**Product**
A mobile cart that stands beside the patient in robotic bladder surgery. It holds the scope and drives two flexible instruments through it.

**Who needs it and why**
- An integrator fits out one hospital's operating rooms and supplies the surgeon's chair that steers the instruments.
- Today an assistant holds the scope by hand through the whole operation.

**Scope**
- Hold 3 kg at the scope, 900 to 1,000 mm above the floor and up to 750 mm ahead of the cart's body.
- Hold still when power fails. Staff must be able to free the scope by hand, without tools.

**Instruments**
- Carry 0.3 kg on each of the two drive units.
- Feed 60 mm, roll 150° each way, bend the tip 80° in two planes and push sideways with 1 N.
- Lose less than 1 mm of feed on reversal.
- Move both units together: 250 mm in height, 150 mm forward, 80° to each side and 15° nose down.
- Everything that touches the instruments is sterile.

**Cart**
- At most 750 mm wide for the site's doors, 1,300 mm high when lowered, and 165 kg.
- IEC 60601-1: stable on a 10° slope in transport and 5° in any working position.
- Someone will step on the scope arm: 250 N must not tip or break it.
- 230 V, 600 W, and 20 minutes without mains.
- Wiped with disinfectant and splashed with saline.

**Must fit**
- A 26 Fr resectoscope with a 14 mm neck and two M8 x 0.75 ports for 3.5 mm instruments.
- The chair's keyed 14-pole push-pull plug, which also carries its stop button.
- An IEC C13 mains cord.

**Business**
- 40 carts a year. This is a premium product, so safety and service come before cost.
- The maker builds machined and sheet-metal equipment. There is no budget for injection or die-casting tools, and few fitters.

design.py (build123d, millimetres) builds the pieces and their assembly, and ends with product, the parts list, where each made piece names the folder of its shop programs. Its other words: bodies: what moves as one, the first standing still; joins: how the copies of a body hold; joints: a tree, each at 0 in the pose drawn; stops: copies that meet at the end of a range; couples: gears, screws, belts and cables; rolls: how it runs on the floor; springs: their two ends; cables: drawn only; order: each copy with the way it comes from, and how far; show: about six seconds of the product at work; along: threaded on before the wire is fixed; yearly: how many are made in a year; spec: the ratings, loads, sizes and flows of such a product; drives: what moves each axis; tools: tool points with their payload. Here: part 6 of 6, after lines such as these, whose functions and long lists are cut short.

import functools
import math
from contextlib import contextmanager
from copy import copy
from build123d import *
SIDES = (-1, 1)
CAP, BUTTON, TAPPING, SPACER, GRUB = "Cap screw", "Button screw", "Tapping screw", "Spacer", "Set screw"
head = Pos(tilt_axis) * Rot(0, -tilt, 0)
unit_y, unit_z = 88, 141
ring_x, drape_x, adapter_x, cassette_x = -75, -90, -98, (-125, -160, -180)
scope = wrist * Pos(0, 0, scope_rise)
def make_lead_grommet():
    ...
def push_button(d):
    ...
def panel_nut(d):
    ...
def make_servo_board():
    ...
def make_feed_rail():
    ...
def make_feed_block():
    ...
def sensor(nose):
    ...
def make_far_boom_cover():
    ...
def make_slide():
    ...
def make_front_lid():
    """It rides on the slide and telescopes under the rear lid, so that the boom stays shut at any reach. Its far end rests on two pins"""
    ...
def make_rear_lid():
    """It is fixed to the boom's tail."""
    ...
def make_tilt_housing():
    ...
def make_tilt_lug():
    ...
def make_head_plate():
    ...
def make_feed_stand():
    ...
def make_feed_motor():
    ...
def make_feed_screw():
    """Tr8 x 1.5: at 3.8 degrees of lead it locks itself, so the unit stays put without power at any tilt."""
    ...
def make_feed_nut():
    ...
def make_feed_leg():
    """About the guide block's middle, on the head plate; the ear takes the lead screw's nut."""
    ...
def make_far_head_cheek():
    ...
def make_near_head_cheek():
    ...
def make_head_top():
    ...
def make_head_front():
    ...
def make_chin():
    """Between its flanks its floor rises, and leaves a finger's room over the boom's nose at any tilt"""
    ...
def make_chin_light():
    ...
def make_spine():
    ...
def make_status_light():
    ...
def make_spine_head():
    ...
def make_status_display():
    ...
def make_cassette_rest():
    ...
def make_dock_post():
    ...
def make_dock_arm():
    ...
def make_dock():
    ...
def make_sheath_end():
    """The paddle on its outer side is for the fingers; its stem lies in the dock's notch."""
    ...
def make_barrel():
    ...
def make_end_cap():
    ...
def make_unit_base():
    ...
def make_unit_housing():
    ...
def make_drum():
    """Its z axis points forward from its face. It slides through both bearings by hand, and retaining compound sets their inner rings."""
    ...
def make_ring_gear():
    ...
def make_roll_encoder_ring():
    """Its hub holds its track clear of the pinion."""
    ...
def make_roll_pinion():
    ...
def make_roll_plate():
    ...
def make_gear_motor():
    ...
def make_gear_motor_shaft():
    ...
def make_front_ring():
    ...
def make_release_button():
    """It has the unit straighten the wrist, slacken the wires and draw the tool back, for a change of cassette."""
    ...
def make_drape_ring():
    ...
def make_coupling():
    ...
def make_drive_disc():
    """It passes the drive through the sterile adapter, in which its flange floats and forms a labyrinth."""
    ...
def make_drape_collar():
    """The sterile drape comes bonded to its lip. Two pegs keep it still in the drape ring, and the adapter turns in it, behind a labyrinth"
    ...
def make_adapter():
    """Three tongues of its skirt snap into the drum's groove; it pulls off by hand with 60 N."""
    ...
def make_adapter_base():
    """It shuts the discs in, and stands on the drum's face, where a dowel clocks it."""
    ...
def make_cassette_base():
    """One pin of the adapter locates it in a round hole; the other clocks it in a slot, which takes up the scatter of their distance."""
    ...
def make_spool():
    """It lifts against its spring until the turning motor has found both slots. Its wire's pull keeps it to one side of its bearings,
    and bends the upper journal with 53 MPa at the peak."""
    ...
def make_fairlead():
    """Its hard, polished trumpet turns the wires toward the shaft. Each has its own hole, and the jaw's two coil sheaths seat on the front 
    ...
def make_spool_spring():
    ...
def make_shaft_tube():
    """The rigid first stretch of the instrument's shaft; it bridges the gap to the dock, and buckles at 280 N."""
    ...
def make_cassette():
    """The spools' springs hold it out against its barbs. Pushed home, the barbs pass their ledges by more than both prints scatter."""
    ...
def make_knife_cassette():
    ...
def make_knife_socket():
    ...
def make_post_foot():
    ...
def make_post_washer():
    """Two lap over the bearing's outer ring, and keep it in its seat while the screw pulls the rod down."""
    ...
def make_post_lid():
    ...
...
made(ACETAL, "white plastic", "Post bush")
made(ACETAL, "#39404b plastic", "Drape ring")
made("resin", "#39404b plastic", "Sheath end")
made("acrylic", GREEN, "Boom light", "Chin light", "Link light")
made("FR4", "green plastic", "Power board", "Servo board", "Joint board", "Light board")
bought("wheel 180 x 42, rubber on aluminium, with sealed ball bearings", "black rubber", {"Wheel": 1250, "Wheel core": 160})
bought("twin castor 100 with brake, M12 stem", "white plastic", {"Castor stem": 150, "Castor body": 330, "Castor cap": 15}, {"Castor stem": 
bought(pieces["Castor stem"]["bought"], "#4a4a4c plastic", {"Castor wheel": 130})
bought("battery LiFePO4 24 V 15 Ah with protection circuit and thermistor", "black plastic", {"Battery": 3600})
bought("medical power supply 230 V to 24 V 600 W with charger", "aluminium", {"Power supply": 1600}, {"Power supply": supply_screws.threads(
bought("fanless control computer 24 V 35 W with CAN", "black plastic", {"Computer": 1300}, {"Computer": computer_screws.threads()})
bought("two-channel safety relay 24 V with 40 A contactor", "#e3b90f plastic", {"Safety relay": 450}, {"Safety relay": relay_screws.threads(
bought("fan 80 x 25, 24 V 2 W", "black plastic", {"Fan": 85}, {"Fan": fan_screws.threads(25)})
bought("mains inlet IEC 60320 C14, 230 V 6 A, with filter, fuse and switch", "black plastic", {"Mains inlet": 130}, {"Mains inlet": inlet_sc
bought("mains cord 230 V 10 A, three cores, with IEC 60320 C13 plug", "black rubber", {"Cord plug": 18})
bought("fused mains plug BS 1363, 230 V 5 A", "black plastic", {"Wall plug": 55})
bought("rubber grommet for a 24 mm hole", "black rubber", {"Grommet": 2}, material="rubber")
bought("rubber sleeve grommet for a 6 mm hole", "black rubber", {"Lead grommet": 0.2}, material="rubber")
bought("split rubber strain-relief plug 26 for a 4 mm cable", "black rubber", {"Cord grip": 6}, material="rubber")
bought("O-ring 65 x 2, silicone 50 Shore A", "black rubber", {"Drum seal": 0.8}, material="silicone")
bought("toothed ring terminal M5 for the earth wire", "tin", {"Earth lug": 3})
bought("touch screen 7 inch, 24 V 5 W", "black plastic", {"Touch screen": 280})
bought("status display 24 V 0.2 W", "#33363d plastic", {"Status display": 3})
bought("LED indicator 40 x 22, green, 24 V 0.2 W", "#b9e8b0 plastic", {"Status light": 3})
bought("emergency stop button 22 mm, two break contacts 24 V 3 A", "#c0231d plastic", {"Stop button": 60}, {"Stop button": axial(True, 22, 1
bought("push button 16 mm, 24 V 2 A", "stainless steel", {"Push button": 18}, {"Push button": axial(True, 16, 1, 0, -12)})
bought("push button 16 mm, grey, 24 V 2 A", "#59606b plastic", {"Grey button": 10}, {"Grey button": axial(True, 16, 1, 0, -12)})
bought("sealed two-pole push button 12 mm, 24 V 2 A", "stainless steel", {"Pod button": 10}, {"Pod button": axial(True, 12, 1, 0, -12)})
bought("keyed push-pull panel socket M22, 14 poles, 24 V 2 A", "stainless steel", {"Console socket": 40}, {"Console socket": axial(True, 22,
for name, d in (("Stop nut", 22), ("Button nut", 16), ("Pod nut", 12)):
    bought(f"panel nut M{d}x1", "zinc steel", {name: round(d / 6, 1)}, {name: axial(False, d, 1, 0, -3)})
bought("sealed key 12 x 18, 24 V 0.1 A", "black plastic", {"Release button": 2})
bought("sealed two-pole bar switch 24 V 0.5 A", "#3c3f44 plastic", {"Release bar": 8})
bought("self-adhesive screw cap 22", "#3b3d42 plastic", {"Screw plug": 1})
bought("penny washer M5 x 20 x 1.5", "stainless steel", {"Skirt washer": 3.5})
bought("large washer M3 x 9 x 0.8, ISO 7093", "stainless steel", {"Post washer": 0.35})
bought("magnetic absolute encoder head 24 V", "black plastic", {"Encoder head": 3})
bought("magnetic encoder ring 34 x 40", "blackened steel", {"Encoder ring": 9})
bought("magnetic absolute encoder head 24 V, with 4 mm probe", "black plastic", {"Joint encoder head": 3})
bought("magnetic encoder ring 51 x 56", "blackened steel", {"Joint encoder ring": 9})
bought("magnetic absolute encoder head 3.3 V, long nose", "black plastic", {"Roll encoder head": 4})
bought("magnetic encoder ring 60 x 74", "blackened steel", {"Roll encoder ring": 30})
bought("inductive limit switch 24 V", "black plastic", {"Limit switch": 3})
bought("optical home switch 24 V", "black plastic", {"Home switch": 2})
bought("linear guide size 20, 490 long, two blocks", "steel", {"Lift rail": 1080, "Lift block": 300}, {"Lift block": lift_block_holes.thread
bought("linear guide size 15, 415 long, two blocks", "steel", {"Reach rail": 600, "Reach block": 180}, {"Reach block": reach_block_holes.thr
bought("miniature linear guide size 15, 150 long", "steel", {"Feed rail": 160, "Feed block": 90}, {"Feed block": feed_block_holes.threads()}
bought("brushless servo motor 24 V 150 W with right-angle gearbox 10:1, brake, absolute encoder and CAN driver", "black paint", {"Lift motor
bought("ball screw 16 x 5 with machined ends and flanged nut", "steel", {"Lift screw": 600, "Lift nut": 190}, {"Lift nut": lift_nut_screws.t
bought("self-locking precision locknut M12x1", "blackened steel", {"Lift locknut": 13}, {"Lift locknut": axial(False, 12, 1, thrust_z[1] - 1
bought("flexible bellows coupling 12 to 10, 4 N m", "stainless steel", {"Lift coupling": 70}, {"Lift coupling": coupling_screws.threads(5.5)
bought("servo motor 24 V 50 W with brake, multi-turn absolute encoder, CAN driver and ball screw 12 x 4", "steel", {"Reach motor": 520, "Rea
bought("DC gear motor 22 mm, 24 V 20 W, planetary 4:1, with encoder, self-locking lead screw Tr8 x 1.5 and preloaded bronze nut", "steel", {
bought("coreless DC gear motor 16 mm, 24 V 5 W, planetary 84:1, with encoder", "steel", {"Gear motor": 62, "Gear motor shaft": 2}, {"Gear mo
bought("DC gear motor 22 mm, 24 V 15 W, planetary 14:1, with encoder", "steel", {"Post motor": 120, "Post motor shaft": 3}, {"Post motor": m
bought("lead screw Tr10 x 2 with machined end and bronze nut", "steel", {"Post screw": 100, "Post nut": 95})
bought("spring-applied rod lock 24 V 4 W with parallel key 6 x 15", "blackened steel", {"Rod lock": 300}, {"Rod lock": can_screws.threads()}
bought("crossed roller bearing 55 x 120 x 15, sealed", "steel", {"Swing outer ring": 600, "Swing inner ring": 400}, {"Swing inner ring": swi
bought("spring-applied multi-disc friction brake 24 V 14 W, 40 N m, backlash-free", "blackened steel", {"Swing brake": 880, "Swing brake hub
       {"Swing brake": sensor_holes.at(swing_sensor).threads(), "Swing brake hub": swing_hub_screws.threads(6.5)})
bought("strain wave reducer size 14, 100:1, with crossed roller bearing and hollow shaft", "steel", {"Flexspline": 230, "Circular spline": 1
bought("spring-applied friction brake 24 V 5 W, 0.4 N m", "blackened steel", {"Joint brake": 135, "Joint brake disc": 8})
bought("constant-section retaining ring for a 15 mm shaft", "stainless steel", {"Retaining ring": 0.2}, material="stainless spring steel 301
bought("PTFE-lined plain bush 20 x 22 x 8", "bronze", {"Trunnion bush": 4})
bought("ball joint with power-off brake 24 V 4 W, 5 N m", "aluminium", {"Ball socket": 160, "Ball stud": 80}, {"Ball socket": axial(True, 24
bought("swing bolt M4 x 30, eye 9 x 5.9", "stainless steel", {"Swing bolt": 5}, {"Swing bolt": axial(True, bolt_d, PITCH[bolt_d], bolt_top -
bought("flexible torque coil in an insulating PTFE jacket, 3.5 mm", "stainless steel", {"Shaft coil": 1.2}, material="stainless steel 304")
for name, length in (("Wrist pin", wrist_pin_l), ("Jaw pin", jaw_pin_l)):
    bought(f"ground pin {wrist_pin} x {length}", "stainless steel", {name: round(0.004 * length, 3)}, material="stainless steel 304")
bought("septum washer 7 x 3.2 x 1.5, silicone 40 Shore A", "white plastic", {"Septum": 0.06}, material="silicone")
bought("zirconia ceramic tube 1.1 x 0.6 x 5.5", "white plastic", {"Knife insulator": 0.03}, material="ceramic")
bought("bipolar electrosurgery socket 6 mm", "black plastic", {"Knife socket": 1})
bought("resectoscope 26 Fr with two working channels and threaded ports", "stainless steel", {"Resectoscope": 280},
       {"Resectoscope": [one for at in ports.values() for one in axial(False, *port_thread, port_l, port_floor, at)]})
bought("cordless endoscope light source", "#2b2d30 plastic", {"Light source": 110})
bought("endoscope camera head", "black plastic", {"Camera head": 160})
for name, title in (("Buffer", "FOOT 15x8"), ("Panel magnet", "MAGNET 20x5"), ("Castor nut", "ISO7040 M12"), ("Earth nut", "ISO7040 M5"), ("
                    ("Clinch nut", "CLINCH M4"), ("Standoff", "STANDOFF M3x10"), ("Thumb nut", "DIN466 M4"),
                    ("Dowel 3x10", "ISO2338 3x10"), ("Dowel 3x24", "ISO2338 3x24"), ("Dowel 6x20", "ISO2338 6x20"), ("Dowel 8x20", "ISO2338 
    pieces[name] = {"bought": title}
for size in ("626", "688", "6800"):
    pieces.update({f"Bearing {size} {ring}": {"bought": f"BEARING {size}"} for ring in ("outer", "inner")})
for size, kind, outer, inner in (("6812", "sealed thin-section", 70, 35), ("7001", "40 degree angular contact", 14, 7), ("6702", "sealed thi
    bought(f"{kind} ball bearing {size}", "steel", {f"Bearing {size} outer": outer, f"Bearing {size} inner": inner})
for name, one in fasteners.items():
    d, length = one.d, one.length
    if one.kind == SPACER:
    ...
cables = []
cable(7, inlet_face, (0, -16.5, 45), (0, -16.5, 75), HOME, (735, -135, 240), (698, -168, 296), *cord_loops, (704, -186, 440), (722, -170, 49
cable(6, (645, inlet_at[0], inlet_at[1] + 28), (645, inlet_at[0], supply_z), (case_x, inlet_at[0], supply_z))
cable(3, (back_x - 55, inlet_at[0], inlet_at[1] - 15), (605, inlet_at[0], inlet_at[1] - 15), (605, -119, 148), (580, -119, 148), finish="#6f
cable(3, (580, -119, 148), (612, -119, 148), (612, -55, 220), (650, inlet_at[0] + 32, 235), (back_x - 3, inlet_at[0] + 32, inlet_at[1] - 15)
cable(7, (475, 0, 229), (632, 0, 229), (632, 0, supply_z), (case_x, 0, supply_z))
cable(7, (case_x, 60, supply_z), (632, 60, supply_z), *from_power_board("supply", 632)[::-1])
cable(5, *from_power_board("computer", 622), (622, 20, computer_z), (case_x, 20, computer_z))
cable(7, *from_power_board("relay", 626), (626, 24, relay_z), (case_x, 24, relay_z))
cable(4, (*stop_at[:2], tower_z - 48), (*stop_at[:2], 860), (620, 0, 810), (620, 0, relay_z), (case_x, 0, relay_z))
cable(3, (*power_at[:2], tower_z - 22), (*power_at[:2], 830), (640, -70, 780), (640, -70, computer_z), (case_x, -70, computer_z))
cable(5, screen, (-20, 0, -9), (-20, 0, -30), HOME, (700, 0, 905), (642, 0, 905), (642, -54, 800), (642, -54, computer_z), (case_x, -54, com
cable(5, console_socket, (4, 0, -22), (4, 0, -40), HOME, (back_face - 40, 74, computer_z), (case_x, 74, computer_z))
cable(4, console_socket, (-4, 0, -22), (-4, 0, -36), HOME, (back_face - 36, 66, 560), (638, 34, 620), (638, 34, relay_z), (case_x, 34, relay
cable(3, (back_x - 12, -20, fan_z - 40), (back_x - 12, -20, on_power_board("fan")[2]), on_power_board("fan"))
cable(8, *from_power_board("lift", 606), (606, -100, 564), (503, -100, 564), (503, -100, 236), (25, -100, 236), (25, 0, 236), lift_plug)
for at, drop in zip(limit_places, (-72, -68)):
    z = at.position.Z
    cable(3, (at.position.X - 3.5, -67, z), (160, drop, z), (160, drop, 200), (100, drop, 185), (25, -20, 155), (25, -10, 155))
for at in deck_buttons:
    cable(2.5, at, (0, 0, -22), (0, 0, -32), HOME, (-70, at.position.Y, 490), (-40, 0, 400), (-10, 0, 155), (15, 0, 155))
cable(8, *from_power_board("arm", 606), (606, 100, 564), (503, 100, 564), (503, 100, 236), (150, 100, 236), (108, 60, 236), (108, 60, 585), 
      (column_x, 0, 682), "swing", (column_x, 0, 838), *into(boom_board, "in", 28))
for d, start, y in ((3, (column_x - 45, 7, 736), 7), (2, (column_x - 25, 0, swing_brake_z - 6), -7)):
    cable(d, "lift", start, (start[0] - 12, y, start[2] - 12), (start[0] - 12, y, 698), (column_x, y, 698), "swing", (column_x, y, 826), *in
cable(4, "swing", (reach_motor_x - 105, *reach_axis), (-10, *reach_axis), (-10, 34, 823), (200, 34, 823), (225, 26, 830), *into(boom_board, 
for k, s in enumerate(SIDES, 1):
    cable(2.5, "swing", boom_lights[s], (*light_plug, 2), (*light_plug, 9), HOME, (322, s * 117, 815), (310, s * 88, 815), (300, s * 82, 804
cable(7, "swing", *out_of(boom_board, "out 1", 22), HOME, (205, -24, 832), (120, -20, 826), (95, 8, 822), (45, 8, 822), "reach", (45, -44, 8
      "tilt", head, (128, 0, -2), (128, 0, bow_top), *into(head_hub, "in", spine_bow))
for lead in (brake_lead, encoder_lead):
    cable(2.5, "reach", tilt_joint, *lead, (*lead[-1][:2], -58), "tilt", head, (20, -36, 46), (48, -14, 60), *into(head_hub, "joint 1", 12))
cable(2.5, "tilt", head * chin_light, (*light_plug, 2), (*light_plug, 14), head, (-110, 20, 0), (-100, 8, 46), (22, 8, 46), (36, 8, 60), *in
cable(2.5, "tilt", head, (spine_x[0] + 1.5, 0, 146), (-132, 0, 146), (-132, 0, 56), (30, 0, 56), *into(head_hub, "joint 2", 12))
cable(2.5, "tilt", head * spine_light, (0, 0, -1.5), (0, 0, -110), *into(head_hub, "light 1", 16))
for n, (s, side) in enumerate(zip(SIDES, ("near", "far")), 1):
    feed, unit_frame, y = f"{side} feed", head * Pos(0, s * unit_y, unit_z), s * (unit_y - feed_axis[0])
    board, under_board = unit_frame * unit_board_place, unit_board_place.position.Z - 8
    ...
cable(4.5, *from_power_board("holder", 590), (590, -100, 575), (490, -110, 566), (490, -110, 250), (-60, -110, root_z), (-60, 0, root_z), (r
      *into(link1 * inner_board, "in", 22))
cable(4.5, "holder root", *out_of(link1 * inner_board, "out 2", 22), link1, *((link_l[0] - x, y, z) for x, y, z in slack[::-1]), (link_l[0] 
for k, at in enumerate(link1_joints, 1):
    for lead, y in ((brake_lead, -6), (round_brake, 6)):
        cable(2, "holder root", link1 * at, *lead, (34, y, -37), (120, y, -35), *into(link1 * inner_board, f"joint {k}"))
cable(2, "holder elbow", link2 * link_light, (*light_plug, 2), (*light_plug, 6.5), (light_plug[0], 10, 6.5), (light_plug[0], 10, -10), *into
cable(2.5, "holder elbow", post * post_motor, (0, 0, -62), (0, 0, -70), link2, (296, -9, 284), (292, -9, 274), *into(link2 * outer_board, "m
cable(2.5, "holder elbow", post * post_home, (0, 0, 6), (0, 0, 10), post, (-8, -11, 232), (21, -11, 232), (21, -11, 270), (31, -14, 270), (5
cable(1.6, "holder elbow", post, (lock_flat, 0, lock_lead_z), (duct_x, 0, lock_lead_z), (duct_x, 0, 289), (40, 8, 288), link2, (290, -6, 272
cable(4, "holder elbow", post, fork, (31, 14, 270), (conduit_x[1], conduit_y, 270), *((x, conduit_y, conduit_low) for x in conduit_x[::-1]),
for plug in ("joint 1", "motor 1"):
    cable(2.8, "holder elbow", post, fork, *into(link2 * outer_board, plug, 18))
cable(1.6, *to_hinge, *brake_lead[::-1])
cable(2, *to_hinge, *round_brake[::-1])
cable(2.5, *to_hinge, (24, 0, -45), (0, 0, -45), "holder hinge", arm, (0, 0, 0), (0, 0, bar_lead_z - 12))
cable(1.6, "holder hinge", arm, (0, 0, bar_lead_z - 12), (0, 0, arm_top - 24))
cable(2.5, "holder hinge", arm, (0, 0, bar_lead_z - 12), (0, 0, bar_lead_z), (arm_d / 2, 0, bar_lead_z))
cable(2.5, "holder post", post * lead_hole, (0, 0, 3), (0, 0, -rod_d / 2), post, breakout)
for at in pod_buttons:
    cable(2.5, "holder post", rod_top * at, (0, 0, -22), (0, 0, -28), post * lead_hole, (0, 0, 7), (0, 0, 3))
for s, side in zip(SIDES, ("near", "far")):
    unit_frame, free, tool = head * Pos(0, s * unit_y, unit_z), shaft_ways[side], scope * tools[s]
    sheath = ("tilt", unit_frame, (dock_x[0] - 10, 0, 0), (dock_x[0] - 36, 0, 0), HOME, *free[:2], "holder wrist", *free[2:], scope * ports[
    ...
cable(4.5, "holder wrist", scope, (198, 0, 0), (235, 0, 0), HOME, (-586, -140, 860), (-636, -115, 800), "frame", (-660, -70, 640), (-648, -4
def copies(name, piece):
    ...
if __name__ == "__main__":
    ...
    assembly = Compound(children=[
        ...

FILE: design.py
        *copies("Far boom cover", make_far_boom_cover()),  # Far boom cover
        *copies("Slide", make_slide()),  # Slide
        *copies("Dowel 3x10", dowel(3, 10)),  # Dowel 3x10
        *copies("Tilt housing", make_tilt_housing()),  # Tilt housing
        *copies("Tilt lug", make_tilt_lug()),  # Tilt lug
        *copies("Front lid", make_front_lid()),  # Front lid
        *copies("Rear lid", make_rear_lid()),  # Rear lid
        *copies("Head plate", make_head_plate()),  # Head plate
        *copies("Feed rail", make_feed_rail()),  # Feed rail
        *copies("Feed block", make_feed_block()),  # Feed block
        *copies("Home switch", sensor(0)),  # Home switch
        *copies("Feed stand", make_feed_stand()),  # Feed stand
        *copies("Feed motor", make_feed_motor()),  # Feed motor
        *copies("Feed screw", make_feed_screw()),  # Feed screw
        *copies("Feed nut", make_feed_nut()),  # Feed nut
        *copies("Feed leg", make_feed_leg()),  # Feed leg
        *copies("Dock post", make_dock_post()),  # Dock post
        *copies("Chin", make_chin()),  # Chin
        *copies("Chin light", make_chin_light()),  # Chin light
        *copies("Head front", make_head_front()),  # Head front
        *copies("Near head cheek", make_near_head_cheek()),  # Near head cheek
        *copies("Far head cheek", make_far_head_cheek()),  # Far head cheek
        *copies("Head top", make_head_top()),  # Head top
        *copies("Spine head", make_spine_head()),  # Spine head
        *copies("Cassette rest", make_cassette_rest()),  # Cassette rest
        *copies("Status display", make_status_display()),  # Status display
        *copies("Spine", make_spine()),  # Spine
        *copies("Status light", make_status_light()),  # Status light
        *copies("Unit housing", make_unit_housing()),  # Unit housing
        *copies("Unit base", make_unit_base()),  # Unit base
        *copies("Bearing 6812 outer", outer_ring("6812")),  # Bearing 6812 outer
        *copies("Bearing 6812 inner", inner_ring("6812")),  # Bearing 6812 inner
        *copies("Drum", make_drum()),  # Drum
        *copies("Gear motor", make_gear_motor()),  # Gear motor
        *copies("Gear motor shaft", make_gear_motor_shaft()),  # Gear motor shaft
        *copies("Coupling", make_coupling()),  # Coupling
        *copies("Ring gear", make_ring_gear()),  # Ring gear
        *copies("Roll encoder ring", make_roll_encoder_ring()),  # Roll encoder ring
        *copies("Roll encoder head", sensor(6)),  # Roll encoder head
        *copies("Servo board", make_servo_board()),  # Servo board
        *copies("Roll plate", make_roll_plate()),  # Roll plate
        *copies("Roll pinion", make_roll_pinion()),  # Roll pinion
        *copies("Barrel", make_barrel()),  # Barrel
        *copies("End cap", make_end_cap()),  # End cap
        *copies("Front ring", make_front_ring()),  # Front ring
        *copies("Release button", make_release_button()),  # Release button
        *copies("Drum seal", make_drum_seal()),  # Drum seal
        *copies("Drape ring", make_drape_ring()),  # Drape ring
        *copies("Drape collar", make_drape_collar()),  # Drape collar
        *copies("Adapter", make_adapter()),  # Adapter
        *copies("Drive disc", make_drive_disc()),  # Drive disc
        *copies("Adapter base", make_adapter_base()),  # Adapter base
        *copies("Cassette", make_cassette()),  # Cassette
        *copies("Shaft tube", make_shaft_tube()),  # Shaft tube
        *copies("Fairlead", make_fairlead()),  # Fairlead
        *copies("Spool spring", make_spool_spring()),  # Spool spring
        *copies("Spool", make_spool()),  # Spool
        *copies("Cassette base", make_cassette_base()),  # Cassette base
        *copies("Knife cassette", make_knife_cassette()),  # Knife cassette
        *copies("Knife socket", make_knife_socket()),  # Knife socket
        *copies("Dock arm", make_dock_arm()),  # Dock arm
        *copies("Dock", make_dock()),  # Dock
        *copies("Sheath end", make_sheath_end()),  # Sheath end

        *copies("Post foot", make_post_foot()),  # Post foot
        *copies("Bearing 626 outer", outer_ring("626")),  # Bearing 626 outer
        *copies("Bearing 626 inner", inner_ring("626")),  # Bearing 626 inner
        *copies("Post washer", make_post_washer()),  # Post washer
        *copies("Post motor", make_post_motor()),  # Post motor
        *copies("Post motor shaft", make_post_motor_shaft()),  # Post motor shaft
        *copies("Post pinion", make_post_pinion()),  # Post pinion
        *copies("Conduit foot", make_conduit_foot()),  # Conduit foot
        *copies("Conduit", make_conduit()),  # Conduit
        *copies("Post screw", make_post_screw()),  # Post screw
        *copies("Post nut", make_post_nut()),  # Post nut
        *copies("Post gear", make_post_gear()),  # Post gear
        *copies("Post tube", make_post_tube()),  # Post tube
        *copies("Lead duct", make_lead_duct()),  # Lead duct
        *copies("Post bush", make_post_bush()),  # Post bush
        *copies("Post lid", make_post_lid()),  # Post lid
        *copies("Rod", make_rod()),  # Rod
        *copies("Lead grommet", make_lead_grommet()),  # Lead grommet
        *copies("Cord grip", make_cord_grip()),  # Cord grip
        *copies("Rod lock", make_rod_lock()),  # Rod lock
        *copies("Lock can", make_lock_can()),  # Lock can
        *copies("Hinge housing", make_hinge_housing()),  # Hinge housing
        *copies("Knuckle", make_knuckle()),  # Knuckle
        *copies("Arm spigot", make_arm_spigot()),  # Arm spigot
        *copies("Hinge cap", make_hinge_cap()),  # Hinge cap
        *copies("Rod head", make_rod_head()),  # Rod head
        *copies("Pod", make_pod()),  # Pod
        *copies("Pod button", push_button(12)),  # Pod button
        *copies("Pod nut", panel_nut(12)),  # Pod nut
        *copies("Upper arm", make_upper_arm()),  # Upper arm
        *copies("Release bar", make_release_bar()),  # Release bar
        *copies("Ball socket", make_ball_socket()),  # Ball socket
        *copies("Ball stud", make_ball_stud()),  # Ball stud
        *copies("Clamp saddle", make_clamp_saddle()),  # Clamp saddle
        *copies("Clamp liner", make_clamp_liner()),  # Clamp liner
        *copies("Swing bolt", make_swing_bolt()),  # Swing bolt
        *copies("Dowel 3x24", dowel(3, 24)),  # Dowel 3x24
        *copies("Resectoscope", make_resectoscope()),  # Resectoscope
        *copies("Clamp cap", make_clamp_cap()),  # Clamp cap
        *copies("Thumb nut", make_thumb_nut()),  # Thumb nut
        *copies("Light source", make_light_source()),  # Light source
        *copies("Camera head", make_camera_head()),  # Camera head
        *copies("Septum", make_septum()),  # Septum
        *copies("Port fitting", make_port_fitting()),  # Port fitting
        *copies("Wrist base", make_wrist_base()),  # Wrist base
        *copies("Shaft coil", make_shaft_coil()),  # Shaft coil
        *copies("Wrist link", make_wrist_link()),  # Wrist link
        *copies("Wrist pin", dowel(wrist_pin, wrist_pin_l)),  # Wrist pin
        *copies("Jaw base", make_jaw_base()),  # Jaw base
        *copies("Jaw", make_jaw()),  # Jaw
        *copies("Jaw pin", dowel(wrist_pin, jaw_pin_l)),  # Jaw pin
        *copies("Knife holder", make_knife_holder()),  # Knife holder
        *copies("Knife insulator", make_knife_insulator()),  # Knife insulator
        *copies("Return ring", make_return_ring()),  # Return ring
        *copies("Knife", make_knife()),  # Knife
        *copies("Button screw M3x10", fastener(BUTTON, 3, 10)),  # Button screw M3x10
        *copies("Button screw M3x12", fastener(BUTTON, 3, 12)),  # Button screw M3x12
        *copies("Button screw M3x5", fastener(BUTTON, 3, 5)),  # Button screw M3x5
        *copies("Button screw M3x6", fastener(BUTTON, 3, 6)),  # Button screw M3x6
        *copies("Button screw M3x8", fastener(BUTTON, 3, 8)),  # Button screw M3x8
        *copies("Button screw M4x10", fastener(BUTTON, 4, 10)),  # Button screw M4x10
        *copies("Button screw M4x12", fastener(BUTTON, 4, 12)),  # Button screw M4x12
        *copies("Button screw M4x6", fastener(BUTTON, 4, 6)),  # Button screw M4x6
        *copies("Button screw M4x8", fastener(BUTTON, 4, 8)),  # Button screw M4x8
        *copies("Button screw M5x10", fastener(BUTTON, 5, 10)),  # Button screw M5x10
        *copies("Button screw M5x12", fastener(BUTTON, 5, 12)),  # Button screw M5x12
        *copies("Button screw M5x16", fastener(BUTTON, 5, 16)),  # Button screw M5x16
        *copies("Button screw M5x20", fastener(BUTTON, 5, 20)),  # Button screw M5x20
        *copies("Button screw M5x40", fastener(BUTTON, 5, 40)),  # Button screw M5x40
        *copies("Button screw M5x8", fastener(BUTTON, 5, 8)),  # Button screw M5x8
        *copies("Cap screw M10x25", fastener(CAP, 10, 25)),  # Cap screw M10x25
        *copies("Cap screw M2x10", fastener(CAP, 2, 10)),  # Cap screw M2x10
        *copies("Cap screw M2x16", fastener(CAP, 2, 16)),  # Cap screw M2x16
        *copies("Cap screw M2x6", fastener(CAP, 2, 6)),  # Cap screw M2x6
        *copies("Cap screw M2x8", fastener(CAP, 2, 8)),  # Cap screw M2x8
        *copies("Cap screw M3x10", fastener(CAP, 3, 10)),  # Cap screw M3x10
        *copies("Cap screw M3x12", fastener(CAP, 3, 12)),  # Cap screw M3x12
        *copies("Cap screw M3x16", fastener(CAP, 3, 16)),  # Cap screw M3x16
        *copies("Cap screw M3x25", fastener(CAP, 3, 25)),  # Cap screw M3x25
        *copies("Cap screw M3x40", fastener(CAP, 3, 40)),  # Cap screw M3x40
        *copies("Cap screw M3x6", fastener(CAP, 3, 6)),  # Cap screw M3x6
        *copies("Cap screw M3x8", fastener(CAP, 3, 8)),  # Cap screw M3x8
        *copies("Cap screw M4x10", fastener(CAP, 4, 10)),  # Cap screw M4x10
        *copies("Cap screw M4x12", fastener(CAP, 4, 12)),  # Cap screw M4x12
        *copies("Cap screw M4x16", fastener(CAP, 4, 16)),  # Cap screw M4x16
        *copies("Cap screw M4x20", fastener(CAP, 4, 20)),  # Cap screw M4x20
        *copies("Cap screw M4x25", fastener(CAP, 4, 25)),  # Cap screw M4x25
        *copies("Cap screw M4x40", fastener(CAP, 4, 40)),  # Cap screw M4x40
        *copies("Cap screw M4x80", fastener(CAP, 4, 80)),  # Cap screw M4x80
        *copies("Cap screw M5x12", fastener(CAP, 5, 12)),  # Cap screw M5x12
        *copies("Cap screw M5x16", fastener(CAP, 5, 16)),  # Cap screw M5x16
        *copies("Cap screw M5x20", fastener(CAP, 5, 20)),  # Cap screw M5x20
        *copies("Cap screw M5x35", fastener(CAP, 5, 35)),  # Cap screw M5x35
        *copies("Cap screw M5x40", fastener(CAP, 5, 40)),  # Cap screw M5x40
        *copies("Cap screw M5x8", fastener(CAP, 5, 8)),  # Cap screw M5x8
        *copies("Cap screw M6x20", fastener(CAP, 6, 20)),  # Cap screw M6x20
        *copies("Cap screw M6x25", fastener(CAP, 6, 25)),  # Cap screw M6x25
        *copies("Cap screw M6x30", fastener(CAP, 6, 30)),  # Cap screw M6x30
        *copies("Cap screw M8x130", fastener(CAP, 8, 130)),  # Cap screw M8x130
        *copies("Cap screw M8x25", fastener(CAP, 8, 25)),  # Cap screw M8x25
        *copies("Cap screw M8x30", fastener(CAP, 8, 30)),  # Cap screw M8x30
        *copies("Cap screw M8x35", fastener(CAP, 8, 35)),  # Cap screw M8x35
        *copies("Cap screw M8x80", fastener(CAP, 8, 80)),  # Cap screw M8x80
        *copies("Set screw M2x3", fastener(GRUB, 2, 3)),  # Set screw M2x3
        *copies("Set screw M3x4", fastener(GRUB, 3, 4)),  # Set screw M3x4
        *copies("Set screw M5x6", fastener(GRUB, 5, 6)),  # Set screw M5x6
        *copies("Set screw M6x8", fastener(GRUB, 6, 8)),  # Set screw M6x8
        *copies("Spacer M3x10", fastener(SPACER, 3, 10)),  # Spacer M3x10
        *copies("Spacer M3x15", fastener(SPACER, 3, 15)),  # Spacer M3x15
        *copies("Spacer M3x20", fastener(SPACER, 3, 20)),  # Spacer M3x20
        *copies("Spacer M4x10", fastener(SPACER, 4, 10)),  # Spacer M4x10
        *copies("Spacer M4x30", fastener(SPACER, 4, 30)),  # Spacer M4x30
        *copies("Spacer M5x15", fastener(SPACER, 5, 15)),  # Spacer M5x15
        *copies("Spacer M5x20", fastener(SPACER, 5, 20)),  # Spacer M5x20
        *copies("Spacer M5x45", fastener(SPACER, 5, 45)),  # Spacer M5x45
        *copies("Spacer M5x50", fastener(SPACER, 5, 50)),  # Spacer M5x50
        *copies("Tapping screw 2.9x13", fastener(TAPPING, 2.9, 13)),  # Tapping screw 2.9x13
        *copies("Tapping screw 2.9x19", fastener(TAPPING, 2.9, 19)),  # Tapping screw 2.9x19
        *copies("Tapping screw 2.9x9.5", fastener(TAPPING, 2.9, 9.5)),  # Tapping screw 2.9x9.5
        *copies("Tapping screw 4.2x13", fastener(TAPPING, 4.2, 13)),  # Tapping screw 4.2x13
        *copies("Tapping screw 4.2x19", fastener(TAPPING, 4.2, 19)),  # Tapping screw 4.2x19
        *copies("Tapping screw 4.2x25", fastener(TAPPING, 4.2, 25)),  # Tapping screw 4.2x25
    ])

product = {
    "name": "Surgical robot positioning cart",
    "yearly": 40,
    "pieces": pieces,
    "bodies": bodies,
    "joins": joins,
    "joints": joints,
    "stops": stops,
    "couples": couples,
    "drives": drives,
    "springs": springs,
    "cables": cables,
    "order": order,
    "rolls": {"along": [-1, 0, 0], "wheels": [[f"{side} wheel", named[side][0]] for side in ("near", "far")]},
    "tools": [{"on": "Clamp saddle-1", "at": spot(scope.position), "payload_kg": 3},
              *({"on": f"Adapter-{k + 1}", "at": spot((head * Pos(adapter_x, s * unit_y, unit_z)).position), "payload_kg": 0.3} for k, s in enumerate(SIDES))],
    "show": [
        {"move": {"lift": 150, "holder root": -30, "holder elbow": 25}, "seconds": 1.5},
        {"move": {"reach": 140, "swing": 25, "holder post": 80, "holder hinge": -20}, "seconds": 1.5},
        {"move": {"tilt": 10, "near feed": -12, "far feed": 22}, "seconds": 1},
        {"light": True, "move": {"near roll": 150, "near wire 5": 14, **{f"near wire {k + 1}": pull for k, pull in enumerate((13, 10, -13, -10))}}, "seconds": 1.2},
        {"move": {"far feed": 15, "far roll": -60, "near roll": -30, "near wire 5": 0, "far wire 1": -9, "far wire 3": 9, "far wire 2": 5, "far wire 4": -5}, "seconds": 1.2},
    ],
    "spec": {"grams": 158000, "volts": 230, "watts": 600},
}
